**Benchtop tilting positioner table for welding**

**Who and why**
- Public training colleges, supplied through a framework tender, 200 machines a year.
- Trainees weld pipe flanges and small frames. The table turns the seam under a fixed torch and tilts the work to a comfortable angle.
- College fitters do the repairs, so bought parts must be standard catalogue sizes.

**Work**
- 400 mm round faceplate. It takes M10 clamping bolts and existing chucks with four M6 screws on a 100 mm circle.
- 50 kg with the plate level; 25 kg with it upright, centre of gravity 50 mm off the face.
- Unbalance up to 25 N·m about the turning axis.

**Movement**
- Tilt by hand from level to upright within 15 seconds, with at most 60 N at the hand. It stays where it is left.
- Powered rotation, endless both ways, from 0.25 to 8 rpm. It stops and holds with an unbalanced load.
- Speed, direction, run and emergency stop within reach at the front. No restart when the stop is released or the mains returns.

**Welding current**
- 200 A return from the turning table to a standard 35-50 cable plug.

**Place**
- Indoor benches with spatter and grinding dust; 230 V single-phase outlet with earth.
- Benches are already drilled for four M10 bolts, 460 mm apart across and 480 mm front to back.
- At most 850 mm wide and 600 mm deep at any tilt, leads excluded.
- Level faceplate at most 260 mm above the bench, for seated work.
- At most 55 kg, for two people to lift.

The designer's answer:

**What the work asks of two axes**

The turning axis must drive 25 N·m of unbalance, which is 25 kg sitting 100 mm off centre. The tilt drive works hardest as it leaves level. I estimate 23 N·m from the cradle and its motor. A centred 50 kg adds 15 N·m at the 30 mm offset chosen below, and the unbalance adds 25, so the total is 63 N·m.

**A low table that still stands upright**

A 400 mm plate needs 200 mm below its centre when it is upright. If the spindle crossed the tilt axis, that axis would have to be 225 mm up to leave 25 mm over the bench, enough for a finger. With the face 55 mm above the axis, the level plate would then lie at 280 mm, which is 20 too high. I pass the spindle 30 mm behind the tilt axis and set that axis at 195 mm. The level face comes to 195 + 55 = 250 mm, and the upright rim still clears the bench by 195 + 30 - 200 = 25 mm. An axis at 175 mm would leave only 5 mm, which can pinch fingers.

**Two uprights on the bench's own holes**

A single overhung arm would carry about 85 kg of work and cradle some 250 mm from its upright. That is about 210 N·m of bending, which calls for widely spaced bearings. Two uprights need only one thin ball bearing each, a 6906. The bolt spacing of 460 mm plus a 35 mm foot gives 495 mm between the side plates. Over the plates that is 515 mm, which leaves 335 mm of the permitted width for tilt gear and controls.

The side plates are 10 mm S235, laser-cut and joined by a 20 x 60 mm tube. At 200 a year, laser cutting and welding suit them, as they need no moulds or dies. The bearing seats are bored after welding, the second in line with the first.

The cradle has 65 mm square tube arms with 4 mm walls, welded to a block that holds the spindle bearings. With 85 kg in the middle of a 480 mm span, bending is 100 N·m and stress about 5 MPa. Solid arms would add nearly 10 kg and break the mass limit.

**Hand tilt: force against turns**

The choice is a worm gearbox, because it holds the load at rest. At 25:1 the 63 N·m needs 63 N on a grip at 62 mm radius, even at 0.65 efficiency, which is too much. At 80:1 the quarter turn takes 20 turns of the wheel, or 20 s at one turn a second, which is too slow. At 50:1 it takes 12.5 turns and 63 / 50 / 0.5 / 0.062 = 41 N. A size 50 gearbox is rated 74 N·m.

Someone will lean on the wheel at a stop. 100 N there gives 155 N·m at the trunnion. The keyed hubs are S355 for that reason: the key's flank pressure is 12.4 kN / (17 x 3 mm) = 243 MPa.

A slit collar on the right upright closes round a 60 mm drum on the trunnion and takes out the worm's play. I estimate that it holds 65 N·m; this is to be tested.

**Where the motor goes**

A worm gearmotor directly under the spindle would have its axis about 125 mm below the tilt axis. Its 120 mm cowl would then hang down to 195 - 125 - 60 = 10 mm above the bench, in the way of the cross tube and the drive box, which reach up to 75 mm. The motor therefore goes behind the drive box, with its output 206 mm from the spindle.

A single gear pair over that distance, at the same ratio, needs a table gear of 326 mm. It would weigh about 7 kg more than one of 168 mm and use up the mass allowance. An idler bridges the gap instead: 84, 50 and 22 teeth of module 2. One deck plate carries all three centres, bored in one set-up.

**Torque and speed at the table**

The 80:1 gearbox and the gears make 305:1. The motor's 0.64 N·m becomes 0.64 x 305 x 0.43 x 0.97² = 79 N·m at the table. The gearbox is rated 15 N·m, so the inverter limits continuous torque to 14.5 x 84/22 x 0.94 = 52 N·m. At 9.8 rpm the 90 W leaves 35 N·m. All of these exceed 25.

An inverter runs the motor from 60 to 3000 rpm, so the table turns at 0.2 to 9.8 rpm. With an efficiency of 0.43 the worm locks itself, and the motor needs no brake. Gear backlash would still let an eccentric load lurch as it passes the top. A bronze ring on the spindle's neck, tightened by a lever at the right, adds drag.

**Spindle and faceplate**

The C45 spindle runs in taper roller bearings 32007 and 32006, set by a lock nut. The plate is 12 mm S235 with eight 11 mm slots and 45 M6 holes, twelve of them on the 100 mm circle. Upright, its back stands 25 mm from the cross tube. The brake rod passes closer, 16 mm behind it, so clamping bolts must end short of that; an M10 nut and washer take 10 mm.

**Keeping 200 A out of the bearings**

Current through rolling contacts pits them, so it gets its own path: spindle, shrunk-on gear, brass ring, sprung copper shoe, 50 mm² lead and insulated socket. The lead carries 4 A/mm². The shoe's spring presses with about 70 N when new. After 5 mm of wear that falls to about 20 N.

**Controls and leads**

Inverter, filter and fused inlet sit in a folded steel box behind the cross tube, with welded corners and a gasket against dust. The motor and pendant leads plug into its side. The motor lead and the return lead hang in loops behind the right arm, long enough for the whole tilt.

The pendant is nylon, printed from powder, since a mould doesn't pay at this volume. Its emergency stop has two channels: one cuts the run signal and a self-holding relay, the other the inverter's safe torque-off line. A restart needs a reset and a fresh run signal.

**Building and repairing it**

The cradle is held between the uprights while both trunnions, with their bearings, are pushed in from outside. Tilt gearbox and clamp follow. Then come upper bearing, deck, spindle with its gear, lower bearing and nut. Gearmotor, idler, guard, brake, hub and plate go on next. The drive box is wired and tested on the bench, screwed in and plugged up.

Gearboxes, motor, bearings, seals and switches are catalogue items. The contact shoe and brake ring are our own wear parts and must be stocked as spares.

**Check against the brief**

*Work.* Plate size, bolts and chuck circle: met, with 400 mm, 11 mm slots and M6 holes at 100 mm. 50 kg level and 25 kg upright: met by calculation, 63 against 74 N·m at the tilt gearbox; a load test follows. Between those two positions the instructions allow 25 kg, centre of gravity at most 50 mm off the face: 23 + 7 + 25 = 55 N·m at the most, just off level. Unbalance of 25 N·m: met by calculation with the brake open, with 35 N·m at top speed. Drag that fully stops the lurch adds another 25, and at 8 rpm the motor gives 35 x 9.8 / 8 = 43 N·m, not 50. The drag and speed to allow have to be worked out, also for the motor's heat at low speed.

*Movement.* Tilt range: met, 0 to 90 degrees between fixed stops. Tilting time: 12.5 s at one turn a second, to be tested. Hand force: 41 N calculated, to be tested. Holding on both axes, and stopping the table: to be tested under load. Endless rotation both ways: met, as no lead turns with the table. Speed: met by ratio, 0.2 to 9.8 rpm for 0.25 to 8; smooth running at the lowest speed is to be tested. Controls at the front: met, on a pendant 81 mm ahead of the tilt axis. No restart: planned, but the logic board is drawn bare; its relay circuit has to be drawn, then tested.

*Current.* 200 A to a 35-50 plug: path provided, its heating to be tested.

*Place.* 230 V supply and bench holes: met, with an earthed plug and 12 mm holes at 460 x 480 mm. Spatter and dust: covers, seals and a gasket provided, to be tested. Width: met, 772 of 850 mm. Depth: met, 534 of 600 mm with the motor at its furthest back. Level face: met, 250 of 260 mm. Mass: estimated at 49 kg, to be weighed. Standard sizes: met for the bought parts, each listed by its standard or catalogue size.

*Weak spots; the third must be cured before release, and the first, second and fourth are open too.*
- The upright rim is 25 mm off the bench. Work that overhangs the rim by more than that needs the machine on risers. Over 10 mm of these lifts the level face past 260 mm, so the buyer has to be asked how large the frames get.
- The uprights end 2 mm above the level face, and the handwheel, higher up, reaches in to about 229 mm from the machine's middle. Work can turn freely only up to about 450 mm across; larger frames need the handwheel further out, and over 495 mm also packing under the work to clear the uprights.
- Cranking hard against a stop puts 155 N·m on a gearbox rated 74. If it breaks, the work drops. Protection against this is missed: the model has a plain keyed handwheel. It needs a hub that still lifts 63 N·m, which is 63 / 50 / 0.5 = 2.5 N·m at the wheel, but slips below the peak torque that the gearbox's maker allows. That peak, the type of hub and its room on the stub shaft have to be worked out; its setting is to be tested.
- The table isn't insulated from the earthed cradle. A return clamp on the frame or bench would send current through the bearings, so it must go in the socket. Insulation between table and cradle, gears and brake included, has to be worked out.
- The tilt has no angle scale.

design.py (build123d, millimetres) builds the pieces and their assembly, and ends with product, the parts list, where each made piece names the folder of its shop programs. Its other words: bodies: what moves as one, the first standing still; joins: how the copies of a body hold; joints: a tree, each at 0 in the pose drawn; stops: copies that meet at the end of a range; couples: gears, screws, belts and cables; followers: pushed along until they touch; springs: their two ends; cables: drawn only; order: each copy with the way it comes from, and how far; show: about six seconds of the product at work; stands: false if it is held, hung or bolted down; mounted: what a wall, door or bench holds; carries: the load of its use; yearly: how many are made in a year; spec: the ratings, loads, sizes and flows of such a product; drives: what moves each axis; tools: tool points with their payload; unit: two parts of one bought reducer or screw. Part 1 of 4:

FILE: design.py
import math

from build123d import *


# ---- Axes and pose
TILT_HEIGHT = 195  # tilt axis above the bench; it leaves 25 under the upright plate, enough for a finger
SPINDLE_OFFSET = 30  # the spindle passes behind the tilt axis, so that the upright plate clears the bench
TILT_RANGE = 90  # from level to upright
TILT = 37
TURN = -33

# ---- Shop standards
EDGE = 0.5  # lead-in chamfer
SLIP = 0.03  # off a shaft that is pushed in by hand
REGISTER_SLIP = 0.1  # the same for the faceplate's register: H8/f7
TIGHT = 0.02  # on a shaft that is pressed in (m6), and off the seat of the idler bearing's outer ring (N7)
SHRINK = 0.04  # on the table gear's seat: H7/s6
SEAT = 0.01  # on a trunnion's bearing seat: k5
RING_SLIP = 0.02  # on a bearing seat in the frame, which the outer ring slides into by hand: H7
CUP_FIT = 0.04  # off the seat of a taper roller bearing's cup: P7
LOOSE = 0.2  # play in a drilled, milled or printed place
CUT_PLAY = 0.4  # on a laser-cut hole, round what goes into it
END_GAP = 0.5  # a shaft ends short of its hub, so that the end screw draws tight
PITCH = {4: 0.7, 5: 0.8, 6: 1, 8: 1.25, 10: 1.5}
CORE = {4: 3.3, 5: 4.2, 6: 5, 8: 6.8, 10: 8.5}  # tap drills
CLEAR = {4: 4.5, 5: 5.5, 6: 6.6, 8: 9}
SINK = 2.24  # ISO 10642 head, in thread diameters
KEYS = {4: (4, 2.5, 1.8), 5: (5, 3, 2.3), 8: (7, 4, 3.3), 10: (8, 5, 3.3)}  # DIN 6885, by width: height, depth in the shaft, depth in the hub
LOCK_WASHERS = {4: (4.1, 7.6, 0.9), 5: (5.1, 9.2, 1.2), 6: (6.1, 11.8, 1.6)}  # DIN 127 B: bore, outside, thickness
RIVET_HOLE, RIVET_HEAD, RIVET_HEAD_T, RIVET_L, RIVET_THREAD = 7, 10, 1, 14.5, 5.5  # M5 rivet nuts, where a tube's wall is too thin to tap
WASHER_D, WASHER_T, END_THREAD = 26, 3, 15  # end washer, and the depth of its M6 thread in a shaft
SHEET, SHEET_R = 1.5, 1.5  # folded covers: thickness, inside radius

# ---- Frame
SPAN = 495  # between the side plates
SIDE_T = 10
FRONT, BACK = 195, 320  # the rails' reach from the tilt axis
RAIL_H, RAIL_NOSE = 52, 10
ARCH_H, ARCH_RAMP = 12, 40  # the rails stand on their ends only
UPRIGHT_R, HAUNCH = 57, 68  # the tilt clamp's lever stops against the right plate's haunch
FOOT, FOOT_CORNER, ANCHOR_D = 35, 5, 12
CROSS_H, CROSS_Z = 60, 45  # its top passes under the spindle housing
CROSS_GAP = 25  # behind the upright faceplate: room for the nuts of M10 clamping bolts, and for fingers (ISO 13854)
CROSS_W, CROSS_WALL, CROSS_R = 20, 3, 4
BOSS_D, BOSS_L = 96, 22
STOP_D, STOP_L = 15, 18
STOP_SPIGOT, STOP_SPIGOT_L = 8, 9.5  # locates the pin for its fillet weld
LEVEL_STOP_ALONG = 64  # where this pin meets the end plate's front edge
UPRIGHT_STOP_AT, UPRIGHT_STOP_ANGLE = 47, 107
TILT_BEARING = (30, 47, 9)  # 6906
SEAT_DEPTH, SEAT_THROUGH = 8.5, 43  # the bearing seats, and the holes behind them
SOCKET_AT, SOCKET_D, SOCKET_FLATS = (85, 38), 24, 21  # weld return socket; its flats take the twist of the plug
LEAD_AT, LEAD_HOLE, GROMMET, GROMMET_LIP = (30, 70), 22, (28, 3), 24  # the pendant's lead goes through with its plug; a slit grommet's flange and lip

# ---- Cradle
SIDE_GAP = 6.5
END_T, END_R, END_LAND, END_CORNER = 12, 35, 5, 10
NOSE_FROM, NOSE_TO, NOSE_R, NOSE_ROOT = 20, 50, 4, 3  # the left end plate's nose meets the upright stop squarely
ARM, ARM_R, ARM_DROP = 65, 6, 53.5  # square tube, its middle below the tilt axis
ARM_WALL = 4
CLIP_X = (115, 155)  # cable clips from the spindle; both arms have the holes, which vent them in welding
HUB_D, HUB_L = 40, 28
HUB_BORE, HUB_KEY = 25, (8, 25)  # they bear 155 N m, which is 100 N on the grip against a stop
TRUNNION_COLLAR, COLLAR_L = 33, 2  # it touches the inner ring only
TRUNNION_WASHER = 32
SHIM_D, SHIM_T = 35, 1  # DIN 988, picked at assembly: it takes up the weldments' scatter and sets 0.1 of end play

# ---- Tilt clamp: the boss is a slit collar, which a screw draws shut round a drum on the right trunnion
# 100 N on the lever gives 3.9 kN in the screw. 1.2 kN of it closes the play, and the rest holds about 65 N m at a friction of 0.15
DRUM_D, DRUM_L, DRUM_PLAY = 60, 19, 0.05
BOSS_PCD, BOSS_ANGLES, BOSS_CBORE, BOSS_SLIT = 78, (60, 120), (14, 9), 3  # two M8 hold its back to the upright
CLAMP_AT, CLAMP_FACE, CLAMP_THREAD = 12, 13, 17  # the screw's place from the upright; its seat and its thread's end from the slit
SPACER_D, SPACER_L = 13, 23  # it stands the lever clear of the boss

# ---- Tilt gearbox: size 50, 50:1, rated 74 N m
# Off the level stop it lifts 23 N m of cradle, 15 of a centred 50 kg and 25 of unbalance: 63 N m
TILT_RATIO = 50
GEARBOX_LEAN = 28
GEARBOX_CENTRES, GEARBOX_HUB, GEARBOX_FACES = 50, 82, 77
GEARBOX_BORE, GEARBOX_KEY = 25, (8, 40)
GEARBOX_FLOAT = 1  # the torque plate places the gearbox, so its hub is free along the trunnion
GEARBOX_SPIGOT, GEARBOX_PCD, GEARBOX_FLANGE = 68, 94, 108
GEARBOX_DRUM, GEARBOX_WIDTH, GEARBOX_TOP = 102, 56, 52
GEARBOX_COVERS, GEARBOX_BOSS, GEARBOX_HEAD, GEARBOX_PAD = 66, 13, (8.5, 4), (-8, 12, 3)  # over both side covers; their bosses and screw heads; the top's pad: from, long, high
GEARBOX_FINS, FIN_PITCH, FIN_T, FIN_REACH, FIN_TOP, FIN_CORNER = 4, 11, 3, 61, 40, 40
WORM_TUBE, COLLAR_D, COLLAR_TOP, PLUG_D = 48, 60, 62, 22
WHEEL_BEARING, WHEEL_SEAL, WHEEL_ROOM = (35, 62, 9), (35, 47, 7), (90, 35)
WORM_BORE, WORM_KEY, WORM_END, WORM_BORE_L = 11, (4, 16), 58, 22
TORQUE_T, TORQUE_R = 6, 57
TORQUE_ARM, TORQUE_ANGLES, TORQUE_EAR = 85, (-85, -65), 12  # two M8 in the upright
STUB_D = 18
WHEEL_D, WHEEL_RIM, WHEEL_RIM_H, WHEEL_DISH = 140, 13, 18, 23
WHEEL_HUB, WHEEL_HUB_L, WHEEL_AT, WHEEL_SPOKE, WHEEL_ANGLE = 34, 22, 86, 28, 222
WHEEL_BORE, WHEEL_KEY = 16, (5, 16)
GRIP_AT, GRIP_L, GRIP_D = 62, 75, (17, 23)

# ---- Faceplate; heights from here on are along the spindle, from the tilt axis
PLATE_D, PLATE_T, PLATE_FACE = 400, 12, 55
SLOTS, SLOT_W, SLOT_FROM, SLOT_TO = 8, 11, 90, 170  # for M10 bolts; the centres of their ends
ROWS, ROW_FROM, ROW_PITCH, ROW_HOLES = 4, 30, 20, 9  # M6
CHUCK_PCD, PLATE_PCD, PLATE_SCREWS = 100, 140, 4
TABLE_HUB_D, TABLE_HUB_T, RECESS = 156, 10, 2
TABLE_BOSS_D, NECK_TOP, NECK_D = 64, 31, 54
PILOT_D, PILOT_L = 20, 6
HUB_PCD, HUB_SCREWS, HUB_THREAD, HUB_CBORE = 42, 6, 10, (11, 6.5)
DOWEL, DOWEL_DEPTH = (5, 12), 6.5

# ---- Spindle and housing
HOUSING, HOUSING_FOOT, HOUSING_SPIGOT, SPIGOT_H = 80, -92, 70, 8
HOUSING_SCREWS, HOUSING_THREAD, COVER_T = 62, 12, 2
UPPER_BEARING, LOWER_BEARING = (35, 62, 18, 14), (30, 55, 17, 13)  # 32007 and 32006: bore, outside, width, cup
UPPER_SEAT, LOWER_SEAT = -37, -64  # the cups' backs
SEAL, SEAL_TOP = (45, 62, 8), -10
BORE_CLIPS = {35: (1.5, 37, 1.6, 5.4, 3.4, 6.8), 55: (2, 58, 2.15, 6.8, 5, 11)}  # DIN 472: thickness, groove, its width, lug, back, gap
SHAFT_CLIP = (1, 14.3, 1.1, 3.6, 2.2, 3.3)  # DIN 471 for 15
GEAR_SEAT, GEAR_KEY = 36, (10, 20)
NUT_PITCH, NUT_D, NUT_H, TAB_T, TAB_W, TAB_DEPTH = 1.5, 45, 7, 1.25, 5, 2.5  # KM6 and MB6
SPINDLE_END, RELIEF_D, RELIEF_W = -90.5, 27.7, 3

# ---- Gear train on the deck
DECK_TOP, DECK_T = -11, 6
DECK_HALF, DECK_FLAT, DECK_NOSE, DECK_TAIL = 91, 38, (14, -115), (35, 250)
DRAINS = ((70, 0), (40, 140))  # they also hold the deck for boring
MODULE, BACKLASH = 2, 0.1
TABLE_TEETH, IDLER_TEETH, PINION_TEETH = 84, 50, 22
GEAR_FOOT, GEAR_W, GEAR_HUB_D, GEAR_HUB_L = -5, 15, 52, 21
GEAR_WINDOWS, WINDOW_D, WINDOW_PCD = 6, 25, 110
OVERLAP = 1  # idler and pinion stand out on both sides of the table gear
IDLER_BEARING, IDLER_LIP, IDLER_THROUGH = (15, 35, 11), 2, 30  # 6202
PIN_PILOT, PIN_COLLAR, PIN_END, PIN_THREAD_L = 12, 20, 2.5, 17
GUARD_TAIL, GUARD_HOLE, GUARD_GAP, GUARD_NOTCH = (36, 247), 60, 1, 0.75
GREASE_HOLE = 6  # in the guard's tail, for the conductive graphite grease that the teeth and the shoe's track share
STANDOFFS, STANDOFF_L, STANDOFF_STUD = ((66, 85), (42, 186)), 25, 6

# ---- Gearmotor: size 30 worm gearbox, 80:1, with a 90 W motor
# Its lead angle of 2.5 degrees gives an efficiency of 0.43, so it locks itself, running too: the table stops with the motor
MOTOR_RATIO = 80
REDUCER_CENTRES, REDUCER_HUB, REDUCER_FACES = 30, 63, 58
REDUCER_BORE, REDUCER_KEY, REDUCER_SPIGOT, REDUCER_PCD = 14, (5, 25), 55, 65
REDUCER_BOX, REDUCER_FLANGE, MOTOR_FLANGE_AT, MOTOR_FLANGE = (80, 97, 44), 75, 55, 80
MOTOR_FROM, MOTOR_TO, MOTOR_SQUARE, MOTOR_CORNER = 75, 150, (100, 108), 12
RIB_PITCH, RIB_GAP, RIB_H = 16, 7, 9
COWL, COWL_TO, COWL_CORNER = 120, 185, 15
COWL_SLOTS, COWL_SLOT = 56, (10, 4)  # two vents run over each edge of its end
STATOR_D, STATOR_BORE, STATOR_L = 80, 45, 40
TERMINAL_BOX = (60, 32, 60)

# ---- Table brake
ROD_D, ROD_AT, ROD_LUG = 8, (36, 23), 9.5
ROD_END, LEVER_THREAD_L = 266, 8  # the lever swings all round, over the boss
ROD_THREAD_L, ROD_SHOULDER, ROD_FLOAT = 22, 9, 2  # its clip keeps the rod from being screwed right out
E_CLIP = (7, 14, 0.9)  # DIN 6799: groove, outside, thickness
ROD_LEVER, CLAMP_LEVER = (45, 14, 10.5, 3.5, 20, 30), (63, 18.5, 13, 6, 26, 39)  # length, hub, collar, its height, hub's top, tip's height
ROD_LEVER_ANGLE, CLAMP_STUD = -70, 50
BRAKE_D, BRAKE_T, BRAKE_PLAY, BRAKE_SLIT = 70, 13, 0.06, 5.5
BRAKE_EARS, BRAKE_EAR_END, BRAKE_FILLET, BRAKE_CBORE, BRAKE_HOLE = 36, 44, 8, 8.5, 6.2
BRAKE_POST_AT, BRAKE_POST_D = -103, 20  # the ring's tail is bolted to the deck, through a post in front of the guard
BRAKE_TAIL_W, BRAKE_TAIL_T, BRAKE_STEP = 24, 6, -50  # from the step on it is thinner, to pass under the work's bolts

# ---- Weld current return
RING_D, RING_BORE, RING_T, RING_PCD, RING_THREAD = 156, 84, 4, 96, 10
SHOE_AT, SHOE_D, SHOE_H, SHOE_STEM, SHOE_L, SHOE_THREAD_L = 66, 20, 6, 10, 49, 17
SPRING_D, SPRING_WIRE, SPRING_COILS, SPRING_FITTED, SPRING_FREE = 18, 2, 4, 19, 26
BUSH_D, BUSH_FLOOR, BUSH_FLANGE, BUSH_FLANGE_T, BUSH_PCD, BUSH_PLAY = 28, 4, 48, 6, 38, 0.2
SHOE_NUT_AT = -43
BIG_LUG, SMALL_LUG = (10.5, 18.5, 2.6, 46, 12.4, 9.8, 18), (4.3, 8, 0.8, 17, 3.4, 1.9, 6)  # hole, palm, its thickness, length, tube, its bore, its length
RETURN_D, MOTOR_LEAD_D, PENDANT_LEAD_D, MAINS_D = 14, 8, 6, 7.2
P_CLIPS = {RETURN_D: (14, 6.5, 292), MOTOR_LEAD_D: (12.5, 4.7, 281)}  # from cable to screw; the liner's straight run and its arc
CLIP_W, CLIP_BAND, CLIP_LINER, CLIP_LEGS = 12, 0.8, 1.5, 1.8
SOCKET_LUG_ANGLE = 35

# ---- Drive box
BOX_W, BOX_L, BOX_H, BOX_FLOOR = 200, 160, 53, 15
BOX_SEAM = 0.2  # the corners are folded shut to this gap, and welded; the beads are left out
BOX_EAR, BOX_EAR_Z, BOX_SCREWS_Z = 24, (8, 38), (15, 31)
GASKET_W, GASKET_T, GASKET_SQUEEZE = 8, 3, 1
LID_SKIRT, LID_SCREWS, LID_SCREW_Z, LID_PLAY = 17, 120, 46.5, 0.4
LID_PILOT, LID_HOLE = 2.7, 3.9  # for 3.5 tapping screws
BOX_FOOT_AT = (0, 68)  # a rubber foot carries the box's back
OUTLETS, OUTLET_Z, OUTLET_HOLE = {"control": -45, "motor": -8}, 24, 16.2  # M12 panel sockets (IEC 61076-2), with an M16 x 1.5 shell
OUTLET, OUTLET_DEPTH, OUTLET_CORE = (20, 4, 15), 9, 8.4  # flange, its thickness, tail; the room for the plug; the insert
CABLE_PLUG = (20, 8.5, 14, 19, 55)  # ring, its thread's length and its own; body, length
INLET_X, INLET_Z, INLET_CUT = -62, 29, (47.5, 27.5)  # IEC 60320 C14 with switch and fuse
INVERTER, INVERTER_AT, INVERTER_SCREWS = (120, 100, 45), (-28, -22), (104, 84)
FILTER, FILTER_AT, FILTER_SCREWS = (56, 32, 26), (36, 54), 40
FILTER_POLES = [(0, side * 7, FILTER[2] - 8) for side in (1, -1)]  # line and neutral
INVERTER_TERMINALS = {"control": (-23, 28), "motor": (14, 22), "mains": (38, 18)}  # middle and length of each strip
INLET_PINS = [(-7, -15.5), (7, -15.5), (0, -11.5)]  # IEC 60320 C14: line, neutral, earth
EARTH_AT, LID_EARTH_AT, SMALL_NUT_H = (-20, 55), (-20, 53), 3.2  # M4 studs
MAINS_Y, MAINS_END = 372, 680  # the mains lead lies along the bench; its plug

# ---- Pendant; its face is z = 0
PENDANT_AT, PENDANT_SLOPE = (354, -81, 117), 48
PENDANT_W, PENDANT_L, PENDANT_H, PENDANT_R = 84, 176, 48, 6
RIM_W, RIM_H, SEAM, SEAM_EDGE, DRAFT = 4, 2, 12, 0.4, 1
PENDANT_WALL, PANEL_T, PENDANT_FLOOR, TONGUE, ROOT_R = 2.5, 3, 2.5, (1.1, 1.8), 0.6
POSTS, POST_D, POST_BORE, POST_SEAT, LID_BOSS = (62, 155), 11, 7.6, 4, 7
STOP_AT, LAMP_AT, RESET_AT, KNOB_AT, REVERSE_AT, RUN_AT = (0, 55), (-24, 69), (-19, 6), (12, 6), (0, -31), (0, -61)
STOP_HOLE, LAMP_HOLE, RESET_HOLE, POT_HOLE, ROCKER_HOLE, POT_TAB = 22.3, 8.2, 16.2, 7.3, 15, 7.8
KNOB_D, KNOB_H = 25, 19
PENDANT_GLAND_AT, INSERTS, INSERT_HOLE = (-27, 32), [(0, 22), (0, -75)], (5, 7.5)  # M4 inserts
BOARD, BOARD_Y, BOARD_HOLES, BOARD_BOSS, BOARD_RISE = (66, 56, 1.6), -40, (58, 48), 6, 8
PLUG_PITCH = 2.5  # JST XH
PLUGS = {"J1": (-21, 21, 7), "J2": (10, 21, 4), "J3": (-27, 10, 2), "J4": (-27, 0, 2), "J5": (-1, 10, 2), "J6": (-1, -21, 2), "J7": (20, 10, 3)}  # first pin, poles
STRAP_W, STRAP_T, STRAP_FROM, STRAP_JOINT = 20, 6, -71, -60
STRAP_BAR, STRAP_DOWEL = (34, 166), -47  # the bar carries the case under a slap on the stop button; the dowel keeps it from swivelling
ANGLE_R, ANGLE_END, ANGLE_SCREWS = 10, 8, (48, 76)  # below the pendant's back

LOW, HIGH = (Align.CENTER, Align.CENTER, Align.MIN), (Align.CENTER, Align.CENTER, Align.MAX)


def polar(r, angle, centre=(0, 0)):
    return centre[0] + r * math.cos(math.radians(angle)), centre[1] + r * math.sin(math.radians(angle))


def ring_of(pcd, count, first=0):
    return [polar(pcd / 2, first + 360 * k / count) for k in range(count)]


def corners(w, h, centre=(0, 0)):
    return [(centre[0] + a * w / 2, centre[1] + b * h / 2) for a, b in ((1, 1), (-1, 1), (-1, -1), (1, -1))]


def both_sides(points):
    return [(side * x, y) for x, y in points for side in (1, -1)]


def tangent(a, b):
    """The outward normal of the line that runs taut from circle a to circle b, each (x, y, r)."""
    return math.degrees(math.atan2(b[1] - a[1], b[0] - a[0]) - math.acos((a[2] - b[2]) / math.dist(a[:2], b[:2])))


def stepped(start, *steps, edge=EDGE, bore=False):
    """Points (r, z) of a stepped shaft or bore; a step is (diameter, where it ends). Its outer corners are chamfered."""
    side, points = -1 if bore else 1, []
    for k, (d, end) in enumerate(steps):
        for z, way, other in ((steps[k - 1][1] if k else start, 1, k - 1), (end, -1, k + 1)):
            drop = side * (d - steps[other][0]) / 2 if 0 <= other < len(steps) else 2 * edge
            c = round(max(0, min(edge, 0.5 * drop)), 1)
            points += [(d / 2 - side * c, z), (d / 2, z + way * c)][::way] if c else [(d / 2, z)]
    return points


def meshed(angle, teeth, other_teeth):
    """The angle of the gear that lies along +y from one that stands at this angle."""
    return 270 + 180 / other_teeth - (angle - 90) * teeth / other_teeth


# ---- Sizes that follow
SIDE_IN = SPAN / 2
SIDE_OUT = SIDE_IN + SIDE_T
CRADLE_HALF = SIDE_IN - SIDE_GAP
CROSS_Y = PLATE_T - PLATE_FACE + CROSS_GAP + CROSS_W / 2
ARM_L = CRADLE_HALF - END_T - HOUSING / 2
GEARBOX_X = SIDE_OUT + TORQUE_T + GEARBOX_FACES / 2
FEET_Y = (FOOT / 2 - FRONT, BACK - FOOT / 2)
END_CIRCLES = [(0, 0, END_R), *[(SPINDLE_OFFSET + a * (ARM / 2 + END_LAND - END_CORNER), b * (ARM / 2 + END_LAND - END_CORNER) - ARM_DROP, END_CORNER) for a, b in ((-1, -1), (1, -1), (1, 1))]]
LUG_AT = (SPINDLE_OFFSET + ROD_AT[0], ROD_AT[1])
LEVEL_EDGE, NOSE_EDGE = tangent(END_CIRCLES[0], END_CIRCLES[1]), UPRIGHT_STOP_ANGLE - TILT_RANGE
NOSE_CIRCLES = [(*polar(along, NOSE_EDGE, polar(STOP_D / 2 + NOSE_R, NOSE_EDGE - 90)), NOSE_R) for along in (NOSE_TO, NOSE_FROM)]
STOPS = [polar(LEVEL_STOP_ALONG, LEVEL_EDGE + 90, polar(END_R + STOP_D / 2, LEVEL_EDGE, (0, TILT_HEIGHT))), polar(UPRIGHT_STOP_AT, UPRIGHT_STOP_ANGLE, (0, TILT_HEIGHT))]
TORQUE_HOLES = [polar(TORQUE_ARM, angle) for angle in TORQUE_ANGLES]
BOSS_HOLES = [polar(BOSS_PCD / 2, angle) for angle in BOSS_ANGLES]
GEARBOX_HOLES = ring_of(GEARBOX_PCD, 4, 45 + GEARBOX_LEAN)
ANGLE_HOLES = [polar(PENDANT_H + below, PENDANT_SLOPE - 90, PENDANT_AT[1:]) for below in ANGLE_SCREWS]
BOX_EAR_HOLES = [(side * (BOX_W + BOX_EAR) / 2, z) for side in (1, -1) for z in BOX_SCREWS_Z]
IDLER_AT = MODULE * (TABLE_TEETH + IDLER_TEETH) / 2
PINION_AT = IDLER_AT + MODULE * (IDLER_TEETH + PINION_TEETH) / 2
DECK_FOOT = DECK_TOP - DECK_T
REDUCER_AT = DECK_FOOT - REDUCER_FACES / 2
GEAR_TOP = GEAR_FOOT + GEAR_HUB_L
IDLER_FOOT, IDLER_TOP = GEAR_FOOT - OVERLAP, GEAR_FOOT + GEAR_W + OVERLAP
IDLER_SEAT = IDLER_FOOT + IDLER_LIP
IDLER_CLIPS = IDLER_SEAT + IDLER_BEARING[2]
TABLE_HUB_TOP = PLATE_FACE - PLATE_T + RECESS
TILT_SEAT_D = TILT_BEARING[1] + RING_SLIP
UPPER_SEAT_D, LOWER_SEAT_D = UPPER_BEARING[1] - CUP_FIT, LOWER_BEARING[1] - CUP_FIT
SLEEVE_BORE = UPPER_BEARING[0] + TIGHT + SLIP
NUT_SEAT = LOWER_SEAT - LOWER_BEARING[2]
SHOE_TOP = GEAR_FOOT - RING_T
SPRING_SEAT = SHOE_TOP - SHOE_H - SPRING_FITTED
SEAT_FLOOR = SIDE_GAP + SIDE_T - SEAT_DEPTH
SEAT_END = SEAT_FLOOR + TILT_BEARING[2]
GEARBOX_FROM = GEARBOX_X - GEARBOX_HUB / 2 - CRADLE_HALF
PLATE_HOLES = [(0, 0), *ring_of(CHUCK_PCD, SLOTS, 180 / SLOTS), *[p for k in range(ROW_HOLES) for p in ring_of(2 * (ROW_FROM + k * ROW_PITCH), ROWS)]]
DOWEL_AT = polar(HUB_PCD / 2, 180 / HUB_SCREWS)
DECK_PLAN, GUARD_PLAN = ([(-DECK_HALF, DECK_FLAT), (-DECK_HALF, -DECK_FLAT), *both_sides([nose])[::-1], (DECK_HALF, -DECK_FLAT), (DECK_HALF, DECK_FLAT), *both_sides([tail])]
                         for nose, tail in ((DECK_NOSE, DECK_TAIL), ((DECK_FLAT, -DECK_HALF), GUARD_TAIL)))
BRAKE_POST_L = ROD_AT[1] - BRAKE_T / 2 - DECK_TOP
GUARD_TOP = DECK_TOP + STANDOFF_L + SHEET
GUARD_H = STANDOFF_L + SHEET - GUARD_GAP
GREASE_Z = GUARD_TOP - GEAR_FOOT - GEAR_W / 2
REDUCER_HOLES = [(x, PINION_AT + y) for x, y in ring_of(REDUCER_PCD, 4)]
BUSH_HOLES = both_sides([(BUSH_PCD / 2, SHOE_AT)])
INVERTER_HOLES, FILTER_HOLES = corners(*INVERTER_SCREWS, INVERTER_AT), [(FILTER_AT[0] + side * FILTER_SCREWS / 2, FILTER_AT[1]) for side in (1, -1)]
LID_W = BOX_W + 2 * (SHEET + LID_PLAY)
LID_Z = BOX_H + GASKET_T - GASKET_SQUEEZE + SHEET
LID_HOLES = both_sides([(LID_SCREWS / 2, LID_Z - LID_SCREW_Z)])
BOX_WALL_L = [BOX_W, BOX_L - 2 * (SHEET + BOX_SEAM)]  # back and front cover the ends of the side walls
ANGLE_REACH, ANGLE_DOWEL = PENDANT_AT[0] + STRAP_JOINT - SIDE_OUT, PENDANT_AT[0] + STRAP_DOWEL - SIDE_OUT
ANGLE_LEG = ANGLE_SCREWS[1] - STRAP_T + STRAP_W / 2
BOARD_Z = PENDANT_FLOOR + BOARD_RISE - PENDANT_H

# ---- Turned outlines
BOSS_OUTSIDE, BOSS_INSIDE = stepped(0, (BOSS_D, BOSS_L), edge=1), stepped(0, (DRUM_D, BOSS_L), bore=True)
STOP_OUTSIDE = stepped(-STOP_SPIGOT_L, (STOP_SPIGOT - LOOSE, 0), (STOP_D, STOP_L))
HUB_OUTSIDE, HUB_INSIDE = stepped(-HUB_L, (HUB_D, 0)), stepped(-HUB_L, (HUB_BORE, 0), bore=True)
TRUNNION_SEAT = [(TILT_BEARING[0] + SEAT, SEAT_END), (TRUNNION_COLLAR, SEAT_END + COLLAR_L)]
LEFT_TRUNNION = stepped(END_GAP - HUB_L, (HUB_BORE - SLIP, 0), *TRUNNION_SEAT, (GEARBOX_BORE - SLIP, GEARBOX_FROM + GEARBOX_HUB + GEARBOX_FLOAT))
RIGHT_TRUNNION = stepped(END_GAP + SHIM_T - HUB_L, (HUB_BORE - SLIP, SHIM_T), *TRUNNION_SEAT, (DRUM_D - DRUM_PLAY, SEAT_END + COLLAR_L + DRUM_L))
STUB_OUTSIDE = stepped(WORM_END - WORM_BORE_L, (WORM_BORE - SLIP, WORM_END), (STUB_D, WHEEL_AT), (WHEEL_BORE - SLIP, WHEEL_AT + WHEEL_HUB_L - END_GAP))
SPACER_OUTSIDE, SPACER_INSIDE = stepped(0, (SPACER_D, SPACER_L), edge=0.3), stepped(0, (8 + LOOSE, SPACER_L), edge=0.3, bore=True)
BRAKE_POST_OUTSIDE, BRAKE_POST_INSIDE = stepped(0, (BRAKE_POST_D, BRAKE_POST_L)), stepped(0, (CLEAR[8], BRAKE_POST_L), bore=True)
SPINDLE_SEATS = [(LOWER_BEARING[0] + TIGHT, UPPER_SEAT - 3), (UPPER_BEARING[0] + TIGHT, GEAR_FOOT + END_GAP), (GEAR_SEAT + SHRINK, GEAR_TOP)]
SPINDLE_OUTSIDE = stepped(SPINDLE_END, (LOWER_BEARING[0], NUT_SEAT), *SPINDLE_SEATS, (NECK_D - BRAKE_PLAY, NECK_TOP), (PILOT_D - SLIP, NECK_TOP + PILOT_L))
SLEEVE_OUTSIDE = stepped(UPPER_SEAT + UPPER_BEARING[2], (SEAL[0], GEAR_FOOT), edge=1)
SLEEVE_INSIDE = stepped(UPPER_SEAT + UPPER_BEARING[2], (SLEEVE_BORE, GEAR_FOOT), bore=True)
TABLE_HUB_OUTSIDE = stepped(NECK_TOP, (TABLE_BOSS_D, TABLE_HUB_TOP - TABLE_HUB_T), (TABLE_HUB_D - REGISTER_SLIP, TABLE_HUB_TOP))
TABLE_HUB_INSIDE = stepped(NECK_TOP, (PILOT_D, TABLE_HUB_TOP), bore=True)
PLATE_OUTSIDE = stepped(-PLATE_T, (PLATE_D, 0), edge=1)
PLATE_RECESS = [*stepped(-PLATE_T, (TABLE_HUB_D, 0), bore=True)[:2], (TABLE_HUB_D / 2, RECESS - PLATE_T)]
GEAR_OUTSIDE = [(MODULE * (TABLE_TEETH + 2) / 2, GEAR_FOOT), (MODULE * (TABLE_TEETH + 2) / 2, GEAR_FOOT + GEAR_W), (GEAR_HUB_D / 2, GEAR_FOOT + GEAR_W), *stepped(0, (GEAR_HUB_D, GEAR_TOP))[2:]]
GEAR_INSIDE = stepped(GEAR_FOOT, (GEAR_SEAT, GEAR_TOP), bore=True)
IDLER_INSIDE = stepped(IDLER_FOOT, (IDLER_THROUGH, IDLER_SEAT), (IDLER_BEARING[1] - TIGHT, IDLER_TOP), bore=True)
PINION_SHANK = stepped(REDUCER_AT - REDUCER_HUB / 2 + END_GAP, (REDUCER_BORE - SLIP, REDUCER_AT + REDUCER_HUB / 2), (PIN_COLLAR, IDLER_FOOT + EDGE))[:-2] + [(PIN_COLLAR / 2, IDLER_FOOT)]
PIN_OUTSIDE = stepped(DECK_FOOT + END_GAP - PIN_THREAD_L, (10, DECK_FOOT + END_GAP), (PIN_PILOT + TIGHT, DECK_TOP), (PIN_COLLAR, IDLER_SEAT), (IDLER_BEARING[0], IDLER_CLIPS + PIN_END))
SHOE_OUTSIDE = stepped(-SHOE_L, (SHOE_STEM, -SHOE_H), (SHOE_D, 0))
BUSH_OUTSIDE = stepped(SPRING_SEAT - BUSH_FLOOR, (BUSH_D, DECK_FOOT - BUSH_FLANGE_T), (BUSH_FLANGE, DECK_FOOT), (BUSH_D, DECK_TOP))
BUSH_INSIDE = stepped(SPRING_SEAT - BUSH_FLOOR, (SHOE_STEM + BUSH_PLAY, SPRING_SEAT), (SHOE_D + BUSH_PLAY, DECK_TOP), bore=True)
ROD_ENDS = stepped(ROD_SHOULDER - ROD_THREAD_L, (6, ROD_END + LEVER_THREAD_L))
ROD_OUTSIDE = [*ROD_ENDS[:2], *stepped(0, (6, ROD_SHOULDER), (ROD_D, ROD_END), (6, 0), edge=0)[1:-1], *ROD_ENDS[2:]]  # sharp shoulders bear on all their width
HOUSING_INSIDE = stepped(HOUSING_FOOT, (LOWER_SEAT_D, UPPER_SEAT), (UPPER_SEAT_D, DECK_FOOT + SPIGOT_H), bore=True)

# ---- Grooves (floor, from, to) and keyways (shaft, key, middle)
SPINDLE_RELIEF = (RELIEF_D, NUT_SEAT - RELIEF_W / 2, NUT_SEAT + RELIEF_W / 2)
HOUSING_GROOVE = (BORE_CLIPS[55][1], LOWER_SEAT + BORE_CLIPS[55][0] - BORE_CLIPS[55][2], LOWER_SEAT + BORE_CLIPS[55][0])
IDLER_GROOVE = (BORE_CLIPS[35][1], IDLER_CLIPS, IDLER_CLIPS + BORE_CLIPS[35][2])
PIN_GROOVE = (SHAFT_CLIP[1], IDLER_CLIPS, IDLER_CLIPS + SHAFT_CLIP[2])
PIN_RELIEF = (7.7, DECK_FOOT + END_GAP - 2.5, DECK_FOOT + END_GAP)
ROD_GROOVE = (E_CLIP[0], CRADLE_HALF - END_T - ROD_FLOAT - E_CLIP[2] - 0.05, CRADLE_HALF - END_T - ROD_FLOAT)
ROD_RELIEFS = [(4.4, ROD_SHOULDER - 2, ROD_SHOULDER), (4.4, ROD_END, ROD_END + 2)]
HUB_KEYWAY = (HUB_BORE, HUB_KEY, SHIM_T - HUB_L / 2)
GEARBOX_KEYWAY = (GEARBOX_BORE, GEARBOX_KEY, GEARBOX_FROM + GEARBOX_HUB / 2)
WORM_KEYWAY = (WORM_BORE, WORM_KEY, WORM_END - WORM_BORE_L / 2)
WHEEL_KEYWAY = (WHEEL_BORE, WHEEL_KEY, WHEEL_AT + WHEEL_HUB_L / 2)
GEAR_KEYWAY = (GEAR_SEAT, GEAR_KEY, GEAR_FOOT + GEAR_HUB_L / 2)
PINION_KEYWAY = (REDUCER_BORE, REDUCER_KEY, REDUCER_AT)


# ---- Sketches and features that several pieces share

def half_section(outside, inside=None):
    """The section to revolve about Z, between an outline and its bore."""
    with BuildSketch(Plane.XZ) as section:
        Polygon(*outside, *(inside or [(0, outside[0][1]), (0, outside[-1][1])])[::-1], align=None)
    return section.sketch


def annulus(d, other_d, start, end):
    return half_section([(max(d, other_d) / 2, start), (max(d, other_d) / 2, end)], [(min(d, other_d) / 2, start), (min(d, other_d) / 2, end)])


def wrap(*circles):
    """The outline drawn taut round circles (x, y, r), given counter-clockwise."""
    following = circles[1:] + circles[:1]
    normals = [tangent(a, b) for a, b in zip(circles, following)]
    with BuildSketch() as outline:
        with BuildLine():
            for k, (a, b) in enumerate(zip(circles, following)):
                CenterArc(a[:2], a[2], normals[k - 1], (normals[k] - normals[k - 1]) % 360)
                Line(polar(a[2], normals[k], a), polar(b[2], normals[k], b))
        make_face()
    return outline.sketch


def gear_outline(teeth, z):
    """Involute teeth of 20 degrees, one of them on +x, with a round root between them."""
    pitch, pressure = MODULE * teeth / 2, math.radians(20)
    base, tip, root = pitch * math.cos(pressure), pitch + MODULE, pitch - 1.25 * MODULE
    involute = lambda a: math.tan(a) - a
    half = lambda r: math.degrees((math.pi * MODULE / 2 - BACKLASH) / (2 * pitch) + involute(pressure) - involute(math.acos(min(1, base / r))))
    low, step = max(base, pitch - 0.95 * MODULE), 360 / teeth
    flanks = [[polar(r, step / 2 + side * (step / 2 - half(r))) for r in (low, (low + tip) / 2, tip)] for side in (-1, 1)]
    with BuildSketch() as gap:
        with BuildLine():
            for flank in flanks:
                ThreePointArc(*flank)
            ThreePointArc(flanks[0][0], polar(root, step / 2), flanks[1][0])
            Polyline(flanks[0][2], polar(tip + MODULE, step / 2), flanks[1][2])
        make_face()
    with BuildSketch(Plane.XY.offset(z)) as outline:
        Circle(tip)
        with PolarLocations(0, teeth):
            add(gap.sketch, mode=Mode.SUBTRACT)
    return outline.sketch


def key_floor(shaft, key, middle):
    """The floor of a keyway, on the +x side of a shaft along Z."""
    return Plane((shaft / 2 - KEYS[key[0]][1], 0, middle), x_dir=(0, 0, 1), z_dir=(1, 0, 0))


def keyway(shaft, key, middle):
    with BuildSketch(key_floor(shaft, key, middle)) as slot:
        SlotOverall(key[1], key[0])
    return slot.sketch


def hub_keyway(bore, key, z):
    with BuildSketch(Plane.XY.offset(z)) as slot:
        Rectangle(bore / 2 + KEYS[key[0]][2], key[0], align=(Align.MIN, Align.CENTER))
    return slot.sketch


def blind_thread(d, depth):
    """The section of a tapped hole below z = 0: thread, run-out and the drill's point."""
    drilled = depth + 1.5 * PITCH[d]
    return half_section([(0.01, -drilled - 0.3 * CORE[d]), (CORE[d] / 2, -drilled), (CORE[d] / 2, -depth), (d / 2, -depth), (d / 2, 0)])


def tapped(d, depth):
    with BuildPart() as hole:
        revolve(blind_thread(d, depth), Axis.Z)
    return hole.part


def end_of(z, way):
    """A shaft's end face that looks up (1) or down (-1)."""
    return Location((0, 0, z), (0 if way > 0 else 180, 0, 0))


def inset(plan, by):
    """The corners of a counter-clockwise plan with its sides moved in, each by its own amount."""
    lines = []
    for a, b, shift in zip(plan, plan[1:] + plan[:1], by):
        normal = (Vector(b) - Vector(a)).normalized().cross(Vector(0, 0, 1))
        lines.append((normal.X, normal.Y, normal.dot(Vector(a)) - shift))
    return [((p[2] * q[1] - q[2] * p[1]) / (p[0] * q[1] - q[0] * p[1]), (p[0] * q[2] - q[0] * p[2]) / (p[0] * q[1] - q[0] * p[1])) for p, q in zip(lines[-1:] + lines[:-1], lines)]


def flange_section(a, b, height, t=SHEET, r=SHEET_R):
    """The section of a wall that is folded up from the side a to b of a floor, drawn at b."""
    along = (Vector(b) - Vector(a)).normalized()
    with BuildSketch(Plane(Vector(b), x_dir=along.cross(Vector(0, 0, 1)), z_dir=-along)) as section:
        with BuildLine():
            CenterArc((0, r + t), r + t, -90, 90)
            Polyline((r + t, r + t), (r + t, height), (r, height), (r, r + t))
            CenterArc((0, r + t), r, -90, 90)
            Line((0, t), (0, 0))
        make_face()
    return section.sketch


def tray_floor(plan, heights):
    return inset(plan, [(SHEET + SHEET_R) * bool(h) for h in heights])


def tray_sides(floor, notch):
    """The ends of each side's bend, a notch short of the corners."""
    return [(polar(notch, math.degrees(math.atan2(b[1] - a[1], b[0] - a[0])), a), polar(notch, math.degrees(math.atan2(a[1] - b[1], a[0] - b[0])), b)) for a, b in zip(floor, floor[1:] + floor[:1])]


def folded_tray(plan, heights, notch=0):
    """A floor on z = 0 with a wall folded up along each side that has a height."""
    floor = tray_floor(plan, heights)
    with BuildPart() as tray:
        with BuildSketch():
            Polygon(*floor, align=None)
        extrude(amount=SHEET)
        for (a, b), height in zip(tray_sides(floor, notch), heights):
            if height:
                extrude(flange_section(a, b, height), amount=math.dist(a, b), dir=(Vector(a) - Vector(b)).normalized())
    return tray.part


# ---- Frame: a side plate is drawn with x to the back and y up

def side_outline():
    with BuildSketch() as side:
        with BuildLine():
            for way, reach in ((1, BACK), (-1, FRONT)):
                Polyline(*[(way * y, z) for y, z in ((UPRIGHT_R, TILT_HEIGHT), (UPRIGHT_R, RAIL_H + HAUNCH), (UPRIGHT_R + HAUNCH, RAIL_H), (reach - RAIL_NOSE, RAIL_H),
                                                    (reach, RAIL_H - RAIL_NOSE), (reach, 0), (reach - FOOT, 0), (reach - FOOT - ARCH_RAMP, ARCH_H), (0, ARCH_H))])
            CenterArc((0, TILT_HEIGHT), UPRIGHT_R, 0, 180)
        make_face()
    return side.sketch


def make_left_side_plate():
    with BuildPart() as plate:
        extrude(side_outline(), amount=SIDE_T, dir=(0, 0, 1))
        with Locations((0, TILT_HEIGHT)):
            add(bearing_seat(), rotation=(180, 0, 0), mode=Mode.SUBTRACT)
            with Locations(*TORQUE_HOLES):
                Hole(8 / 2)
        with Locations(*STOPS):
            Hole(STOP_SPIGOT / 2)
    return plate.part


def make_right_side_plate():
    with BuildPart() as plate:
        extrude(side_outline(), amount=SIDE_T, dir=(0, 0, 1))
        with Locations((0, TILT_HEIGHT, SIDE_T)):
            add(bearing_seat(), mode=Mode.SUBTRACT)
            with Locations(*BOSS_HOLES):
                Hole(8 / 2)
        with Locations(*ANGLE_HOLES):
            Hole(6 / 2)
        with Locations(LEAD_AT):
            Hole(LEAD_HOLE / 2)
        extrude(socket_outline(SOCKET_AT, CUT_PLAY), amount=SIDE_T, mode=Mode.SUBTRACT)
    return plate.part


def socket_outline(at=(0, 0), play=0):
    with BuildSketch() as outline:
        with Locations(at):
            Circle((SOCKET_D + play) / 2)
            Rectangle(2 * SOCKET_D, SOCKET_FLATS + play, mode=Mode.INTERSECT)
    return outline.sketch


def bearing_seat():
    d, through = TILT_SEAT_D, SEAT_THROUGH
    with BuildPart() as seat:
        revolve(half_section([(through / 2, -SIDE_T), (through / 2, -SEAT_DEPTH), (d / 2, -SEAT_DEPTH), (d / 2, -EDGE), (d / 2 + EDGE, 0)]), Axis.Z)
    return seat.part


def make_foot():
    with BuildPart() as foot:
        with BuildSketch() as plan:
            Rectangle(FOOT, FOOT)
            chamfer(plan.vertices().group_by(Axis.X)[-1], FOOT_CORNER)
        extrude(amount=SIDE_T)
        Hole(ANCHOR_D / 2)
    return foot.part


def make_cross_member():
    with BuildPart() as tube:
        with BuildSketch(Plane.YZ):
            RectangleRounded(CROSS_W, CROSS_H, CROSS_R)
            RectangleRounded(CROSS_W - 2 * CROSS_WALL, CROSS_H - 2 * CROSS_WALL, CROSS_R - CROSS_WALL, mode=Mode.SUBTRACT)
        extrude(amount=SPAN / 2, both=True)
        with BuildSketch(Plane.XZ):
            with Locations(*[(x, BOX_FLOOR + z - CROSS_Z) for x, z in BOX_EAR_HOLES]):
                Circle(RIVET_HOLE / 2)  # for the drive box; they also vent the tube in welding
        extrude(amount=-CROSS_W, mode=Mode.SUBTRACT)
    return tube.part


def make_stop_pin():
    with BuildPart() as pin:
        revolve(half_section(STOP_OUTSIDE), Axis.Z)
    return pin.part


# ---- Cradle

def make_spindle_housing():
    with BuildPart() as housing:
        with BuildSketch(Plane.XY.offset(HOUSING_FOOT)):
            Rectangle(HOUSING, HOUSING)
        extrude(amount=DECK_FOOT - HOUSING_FOOT)
        revolve(half_section([(HOUSING_SPIGOT / 2 - SLIP / 2, DECK_FOOT), *stepped(0, (HOUSING_SPIGOT - SLIP, DECK_FOOT + SPIGOT_H))[2:]]), Axis.Z)
        revolve(half_section(HOUSING_INSIDE), Axis.Z, mode=Mode.SUBTRACT)
        revolve(annulus(0, *HOUSING_GROOVE), Axis.Z, mode=Mode.SUBTRACT)
        for z, way, thread in ((DECK_FOOT, 1, 6), (HOUSING_FOOT, -1, 4)):
            with Locations(end_of(z, way)):
                with GridLocations(HOUSING_SCREWS, HOUSING_SCREWS, 2, 2):
                    add(tapped(thread, HOUSING_THREAD), mode=Mode.SUBTRACT)
    return housing.part


def make_cradle_arm():
    with BuildPart() as arm:
        with BuildSketch(Plane.YZ):
            RectangleRounded(ARM, ARM, ARM_R)
            RectangleRounded(ARM - 2 * ARM_WALL, ARM - 2 * ARM_WALL, ARM_R - ARM_WALL, mode=Mode.SUBTRACT)
        extrude(amount=ARM_L)
        with BuildSketch(Plane.XZ):
            with Locations(*[(x - HOUSING / 2, 0) for x in CLIP_X]):
                Circle(RIVET_HOLE / 2)
        extrude(amount=-ARM, mode=Mode.SUBTRACT)
    return arm.part


def make_left_end_plate():
    with BuildPart() as plate:
        with BuildSketch() as outline:
            add(wrap(*END_CIRCLES[:3]))
            add(wrap(*END_CIRCLES[2:], *NOSE_CIRCLES))
            fillet(outline.vertices().sort_by_distance(polar(END_R, NOSE_EDGE))[0], NOSE_ROOT)
        extrude(amount=END_T, dir=(0, 0, 1))
        Hole((HUB_D + CUT_PLAY) / 2)
    return plate.part


def make_right_end_plate():
    with BuildPart() as plate:
        extrude(wrap(*END_CIRCLES[:3], (*LUG_AT, ROD_LUG)), amount=END_T, dir=(0, 0, 1))
        Hole((HUB_D + CUT_PLAY) / 2)
        with Locations(LUG_AT):
            Hole((ROD_D + CUT_PLAY) / 2)
    return plate.part


def make_trunnion_hub():
    with BuildPart() as hub:
        revolve(half_section(HUB_OUTSIDE, HUB_INSIDE), Axis.Z)
        extrude(hub_keyway(HUB_BORE, HUB_KEY, -HUB_L), amount=HUB_L, mode=Mode.SUBTRACT)
    return hub.part


def make_left_trunnion():
    with BuildPart() as shaft:
        revolve(half_section(LEFT_TRUNNION), Axis.Z)
        for way in (HUB_KEYWAY, GEARBOX_KEYWAY):
            extrude(keyway(*way), amount=HUB_BORE, mode=Mode.SUBTRACT)
        with Locations(end_of(LEFT_TRUNNION[0][1], -1), end_of(LEFT_TRUNNION[-1][1], 1)):
            add(tapped(6, END_THREAD), mode=Mode.SUBTRACT)
    return shaft.part


def make_right_trunnion():
    with BuildPart() as shaft:
        revolve(half_section(RIGHT_TRUNNION), Axis.Z)
        extrude(keyway(*HUB_KEYWAY), amount=HUB_BORE, mode=Mode.SUBTRACT)
        with Locations(end_of(RIGHT_TRUNNION[0][1], -1)):
            add(tapped(6, END_THREAD), mode=Mode.SUBTRACT)
    return shaft.part


def make_end_washer(d=WASHER_D):
    with BuildPart() as washer:
        Cylinder(d / 2, WASHER_T, align=LOW)
        Hole(CLEAR[6] / 2)
    return washer.part


def make_trunnion_washer():
    return make_end_washer(TRUNNION_WASHER)


# ---- Tilt drive and clamp

def make_torque_plate():
    with BuildPart() as plate:
        extrude(wrap((0, 0, TORQUE_R), *[(*at, TORQUE_EAR) for at in TORQUE_HOLES]), amount=TORQUE_T, dir=(0, 0, 1))
        Hole((GEARBOX_SPIGOT + CUT_PLAY) / 2)  # the trunnion centres the gearbox
        with Locations(*TORQUE_HOLES):
            Hole(CLEAR[8] / 2)
        with Locations(*[(*at, TORQUE_T) for at in GEARBOX_HOLES]):
            CounterSinkHole(CLEAR[6] / 2, SINK * 6 / 2, counter_sink_angle=90)
    return plate.part


def make_stub_shaft():
    with BuildPart() as shaft:
        revolve(half_section(STUB_OUTSIDE), Axis.Z)
        for way in (WORM_KEYWAY, WHEEL_KEYWAY):
            extrude(keyway(*way), amount=STUB_D, mode=Mode.SUBTRACT)
        with Locations(end_of(STUB_OUTSIDE[-1][1], 1)):
            add(tapped(6, END_THREAD), mode=Mode.SUBTRACT)
    return shaft.part


def make_clamp_boss():
    with BuildPart() as boss:
        revolve(half_section(BOSS_OUTSIDE, BOSS_INSIDE), Axis.Z)
        with Locations(*[(*at, BOSS_L) for at in BOSS_HOLES]):
            CounterBoreHole(CLEAR[8] / 2, BOSS_CBORE[0] / 2, BOSS_CBORE[1])
        with Locations(Location((0, -BOSS_PCD / 2, CLAMP_AT), (0, 90, 0))):  # the far jaw is tapped, the spacer bears on the near one
            add(tapped(8, CLAMP_THREAD), mode=Mode.SUBTRACT)
            Cylinder(CLEAR[8] / 2, CLAMP_FACE, align=LOW, mode=Mode.SUBTRACT)
        with BuildSketch(Plane.YZ.offset(CLAMP_FACE)):
            with Locations((-BOSS_D / 2, CLAMP_AT)):
                SlotCenterToCenter(BOSS_D - BOSS_PCD, BOSS_CBORE[0])
        extrude(amount=BOSS_D / 2, mode=Mode.SUBTRACT)
        Box(BOSS_SLIT, BOSS_D, BOSS_L, align=(Align.CENTER, Align.MAX, Align.MIN), mode=Mode.SUBTRACT)
    return boss.part


def make_clamp_spacer():
    with BuildPart() as spacer:
        revolve(half_section(SPACER_OUTSIDE, SPACER_INSIDE), Axis.Z)
    return spacer.part


# ---- Spindle and table

def make_spindle():
    with BuildPart() as spindle:
        revolve(half_section(SPINDLE_OUTSIDE), Axis.Z)
        revolve(annulus(NECK_D, *SPINDLE_RELIEF), Axis.Z, mode=Mode.SUBTRACT)
        extrude(keyway(*GEAR_KEYWAY), amount=GEAR_SEAT, mode=Mode.SUBTRACT)
        with BuildSketch(Plane((LOWER_BEARING[0] / 2 - TAB_DEPTH - LOOSE, 0, SPINDLE_END), x_dir=(0, 0, 1), z_dir=(1, 0, 0))):
            SlotCenterToCenter(2 * (NUT_SEAT - SPINDLE_END), TAB_W + LOOSE)  # for the tab washer's tongue
        extrude(amount=TAB_W, mode=Mode.SUBTRACT)
        with Locations((0, 0, NECK_TOP)):
            with PolarLocations(HUB_PCD / 2, HUB_SCREWS):
                add(tapped(6, HUB_THREAD), mode=Mode.SUBTRACT)
            with Locations(DOWEL_AT):
                Cylinder(DOWEL[0] / 2, DOWEL_DEPTH + 1, align=HIGH, mode=Mode.SUBTRACT)
    return spindle.part


def make_seal_sleeve():
    with BuildPart() as sleeve:
        revolve(half_section(SLEEVE_OUTSIDE, SLEEVE_INSIDE), Axis.Z)
    return sleeve.part


def make_table_gear():
    with BuildPart() as gear:
        extrude(gear_outline(TABLE_TEETH, GEAR_FOOT), amount=GEAR_W, dir=(0, 0, 1))
        revolve(half_section(GEAR_OUTSIDE[2:]), Axis.Z)
        revolve(half_section(GEAR_INSIDE), Axis.Z, mode=Mode.SUBTRACT)
        extrude(hub_keyway(GEAR_SEAT, GEAR_KEY, GEAR_FOOT), amount=GEAR_HUB_L, mode=Mode.SUBTRACT)
        with PolarLocations(WINDOW_PCD / 2, GEAR_WINDOWS, 180 / GEAR_WINDOWS):
            Hole(WINDOW_D / 2)
        with Locations(end_of(GEAR_FOOT, -1)):
            with PolarLocations(RING_PCD / 2, GEAR_WINDOWS):
                add(tapped(4, RING_THREAD), mode=Mode.SUBTRACT)
    return gear.part


def make_contact_ring():
    with BuildPart() as ring:
        Cylinder(RING_D / 2, RING_T, align=LOW)
        Hole(RING_BORE / 2)
        with Locations((0, 0, RING_T)):
            with PolarLocations(RING_PCD / 2, GEAR_WINDOWS):
                CounterSinkHole(CLEAR[4] / 2, SINK * 4 / 2, counter_sink_angle=90)
    return ring.part


def make_table_hub():
    with BuildPart() as hub:
        revolve(half_section(TABLE_HUB_OUTSIDE, TABLE_HUB_INSIDE), Axis.Z)
        with Locations((0, 0, TABLE_HUB_TOP)):
            with PolarLocations(HUB_PCD / 2, HUB_SCREWS):
                CounterBoreHole(CLEAR[6] / 2, HUB_CBORE[0] / 2, HUB_CBORE[1])
            with Locations(DOWEL_AT):
                Hole((DOWEL[0] + SLIP) / 2)
            with PolarLocations(PLATE_PCD / 2, PLATE_SCREWS, 180 / PLATE_SCREWS):
                Hole(6 / 2)
    return hub.part


def make_faceplate():
    with BuildPart() as plate:
        revolve(half_section(PLATE_OUTSIDE), Axis.Z)
        revolve(half_section(PLATE_RECESS), Axis.Z, mode=Mode.SUBTRACT)
        with BuildSketch():
            with PolarLocations((SLOT_FROM + SLOT_TO) / 2, SLOTS, 180 / SLOTS):
                SlotCenterToCenter(SLOT_TO - SLOT_FROM, SLOT_W)
        extrude(amount=-PLATE_T, mode=Mode.SUBTRACT)
        with Locations(*PLATE_HOLES):
            CounterSinkHole(6 / 2, 6 / 2 + EDGE, counter_sink_angle=90)
        with PolarLocations(PLATE_PCD / 2, PLATE_SCREWS, 180 / PLATE_SCREWS):
            CounterSinkHole(CLEAR[6] / 2, SINK * 6 / 2, counter_sink_angle=90)
    return plate.part


def make_housing_cover():
    with BuildPart() as cover:
        with BuildSketch():
            RectangleRounded(HOUSING - 2, HOUSING - 2, 4)
        extrude(amount=COVER_T)
        with GridLocations(HOUSING_SCREWS, HOUSING_SCREWS, 2, 2):
            Hole(CLEAR[4] / 2)
    return cover.part

# ---- Deck and gear train

def make_deck():
    with BuildPart() as deck:
        with BuildSketch() as plan:
            Polygon(*DECK_PLAN, align=None)
            fillet(plan.vertices(), DECK_T)
        extrude(amount=-DECK_T)
        for y, d in ((0, HOUSING_SPIGOT), (SHOE_AT, BUSH_D + CUT_PLAY), (IDLER_AT, PIN_PILOT), (PINION_AT, REDUCER_SPIGOT), (BRAKE_POST_AT, CLEAR[8])):
            with Locations((0, y)):
                Hole(d / 2)
        with GridLocations(HOUSING_SCREWS, HOUSING_SCREWS, 2, 2):
            CounterSinkHole(CLEAR[6] / 2, SINK * 6 / 2, counter_sink_angle=90)
        with Locations(*REDUCER_HOLES, *both_sides(DRAINS)):
            Hole(CLEAR[6] / 2)
        with Locations(*both_sides(STANDOFFS), *BUSH_HOLES):
            Hole(4 / 2)
    return deck.part


def make_idler_gear():
    with BuildPart() as gear:
        extrude(gear_outline(IDLER_TEETH, IDLER_FOOT), amount=IDLER_TOP - IDLER_FOOT, dir=(0, 0, 1))
        revolve(half_section(IDLER_INSIDE), Axis.Z, mode=Mode.SUBTRACT)
        revolve(annulus(0, *IDLER_GROOVE), Axis.Z, mode=Mode.SUBTRACT)
    return gear.part


def make_idler_pin():
    with BuildPart() as pin:
        revolve(half_section(PIN_OUTSIDE), Axis.Z)
        for groove in (PIN_GROOVE, PIN_RELIEF):
            revolve(annulus(PIN_COLLAR, *groove), Axis.Z, mode=Mode.SUBTRACT)
    return pin.part


def make_pinion_shaft():
    with BuildPart() as pinion:
        revolve(half_section(PINION_SHANK), Axis.Z)
        extrude(gear_outline(PINION_TEETH, IDLER_FOOT), amount=IDLER_TOP - IDLER_FOOT, dir=(0, 0, 1))
        extrude(keyway(*PINION_KEYWAY), amount=REDUCER_BORE, mode=Mode.SUBTRACT)
        with Locations(end_of(PINION_SHANK[0][1], -1)):
            add(tapped(6, END_THREAD), mode=Mode.SUBTRACT)
    return pinion.part


def make_gear_guard():
    with BuildPart() as guard:
        add(folded_tray(GUARD_PLAN, [GUARD_H] * len(GUARD_PLAN), GUARD_NOTCH))
        Hole(GUARD_HOLE / 2)
        with Locations(*both_sides(STANDOFFS)):
            Hole(CLEAR[4] / 2)
        with BuildSketch(Plane.XZ.offset(-PINION_AT)):
            with Locations((0, GREASE_Z)):
                Circle(GREASE_HOLE / 2)
        extrude(amount=-GUARD_TAIL[1], mode=Mode.SUBTRACT)
    return guard.part


# ---- Table brake

def brake_outline(blend=BRAKE_FILLET):
    with BuildSketch() as plan:
        Circle(BRAKE_D / 2)
        Rectangle(BRAKE_EARS, BRAKE_EAR_END, align=(Align.CENTER, Align.MIN))
        Rectangle(BRAKE_TAIL_W, -BRAKE_POST_AT, align=(Align.CENTER, Align.MAX))
        fillet(plan.vertices().group_by(Axis.Y)[1] + plan.vertices().group_by(Axis.Y)[-2], blend)
        fillet(plan.vertices().group_by(Axis.Y)[-1], 2)
        with Locations((0, BRAKE_POST_AT)):
            Circle(BRAKE_TAIL_W / 2)
    return plan.sketch


def make_brake_ring():
    with BuildPart() as ring:
        extrude(brake_outline(), amount=BRAKE_T / 2, both=True)
        Hole(NECK_D / 2)
        with Locations((0, BRAKE_STEP, BRAKE_TAIL_T - BRAKE_T / 2)):
            Box(BRAKE_D, -BRAKE_POST_AT, BRAKE_T, align=(Align.CENTER, Align.MAX, Align.MIN), mode=Mode.SUBTRACT)
        with Locations((0, BRAKE_POST_AT)):
            Hole(CLEAR[8] / 2)
        Box(BRAKE_SLIT, BRAKE_EAR_END, BRAKE_T, align=(Align.CENTER, Align.MIN, Align.CENTER), mode=Mode.SUBTRACT)
        for x, d, way in ((0, 6, -1), (0, BRAKE_HOLE, 1), (ROD_SHOULDER, BRAKE_CBORE, 1)):  # the far ear is tapped, the rod's shoulder bears on the near one
            with BuildSketch(Plane.YZ.offset(x)):
                with Locations((ROD_AT[0], 0)):
                    Circle(d / 2)
            extrude(amount=way * BRAKE_EARS, mode=Mode.SUBTRACT)
    return ring.part


def make_brake_post():
    with BuildPart() as post:
        revolve(half_section(BRAKE_POST_OUTSIDE, BRAKE_POST_INSIDE), Axis.Z)
    return post.part


def make_brake_rod():
    with BuildPart() as rod:
        revolve(half_section(ROD_OUTSIDE), Axis.Z)
        for groove in (ROD_GROOVE, *ROD_RELIEFS):
            revolve(annulus(2 * ROD_D, *groove), Axis.Z, mode=Mode.SUBTRACT)
    return rod.part


# ---- Weld current return

def make_contact_shoe():
    with BuildPart() as shoe:
        revolve(half_section(SHOE_OUTSIDE), Axis.Z)
    return shoe.part


def make_shoe_bush():
    with BuildPart() as bush:
        revolve(half_section(BUSH_OUTSIDE, BUSH_INSIDE), Axis.Z)
        with PolarLocations(BUSH_PCD / 2, 2):
            Hole(CLEAR[4] / 2, 2 * SHOE_L)
    return bush.part


def make_shoe_spring():
    with BuildPart() as spring:
        Cylinder(SPRING_D / 2, SPRING_FITTED, align=LOW)
        Hole(SPRING_D / 2 - SPRING_WIRE)
    return spring.part


# ---- Drive box

def make_drive_box():
    with BuildPart() as box:
        add(folded_tray(corners(BOX_W, BOX_L), [BOX_H] * 4))
        with Locations((0, 0, SHEET + SHEET_R)):  # above the bends the walls run on into the corners
            with GridLocations(0, BOX_L - SHEET, 1, 2):
                Box(BOX_WALL_L[0], SHEET, BOX_H - SHEET - SHEET_R, align=LOW)
            with GridLocations(BOX_W - SHEET, 0, 2, 1):
                Box(SHEET, BOX_WALL_L[1], BOX_H - SHEET - SHEET_R, align=LOW)
        with BuildSketch(Plane.XZ.offset(BOX_L / 2)) as ears:
            with Locations((0, sum(BOX_EAR_Z) / 2)):
                RectangleRounded(BOX_W + 2 * BOX_EAR, BOX_EAR_Z[1] - BOX_EAR_Z[0], 4)
            with Locations(*BOX_EAR_HOLES):
                Circle(CLEAR[5] / 2, mode=Mode.SUBTRACT)
        extrude(amount=-SHEET)
        with Locations(*INVERTER_HOLES, *FILTER_HOLES, EARTH_AT, BOX_FOOT_AT):
            Hole(CLEAR[4] / 2)
        with BuildSketch(Plane.XZ):
            with Locations((INLET_X, INLET_Z)):
                RectangleRounded(*INLET_CUT, 1)
        extrude(amount=-BOX_L, mode=Mode.SUBTRACT)
        with BuildSketch(Plane.YZ):
            with Locations(*[(y, OUTLET_Z) for y in OUTLETS.values()]):
                Circle(OUTLET_HOLE / 2)
        extrude(amount=BOX_W, mode=Mode.SUBTRACT)
        with BuildSketch(Plane.YZ):
            with Locations(*both_sides([(LID_SCREWS / 2, LID_SCREW_Z)])):
                Circle(LID_PILOT / 2)
        extrude(amount=BOX_W, both=True, mode=Mode.SUBTRACT)
    return box.part
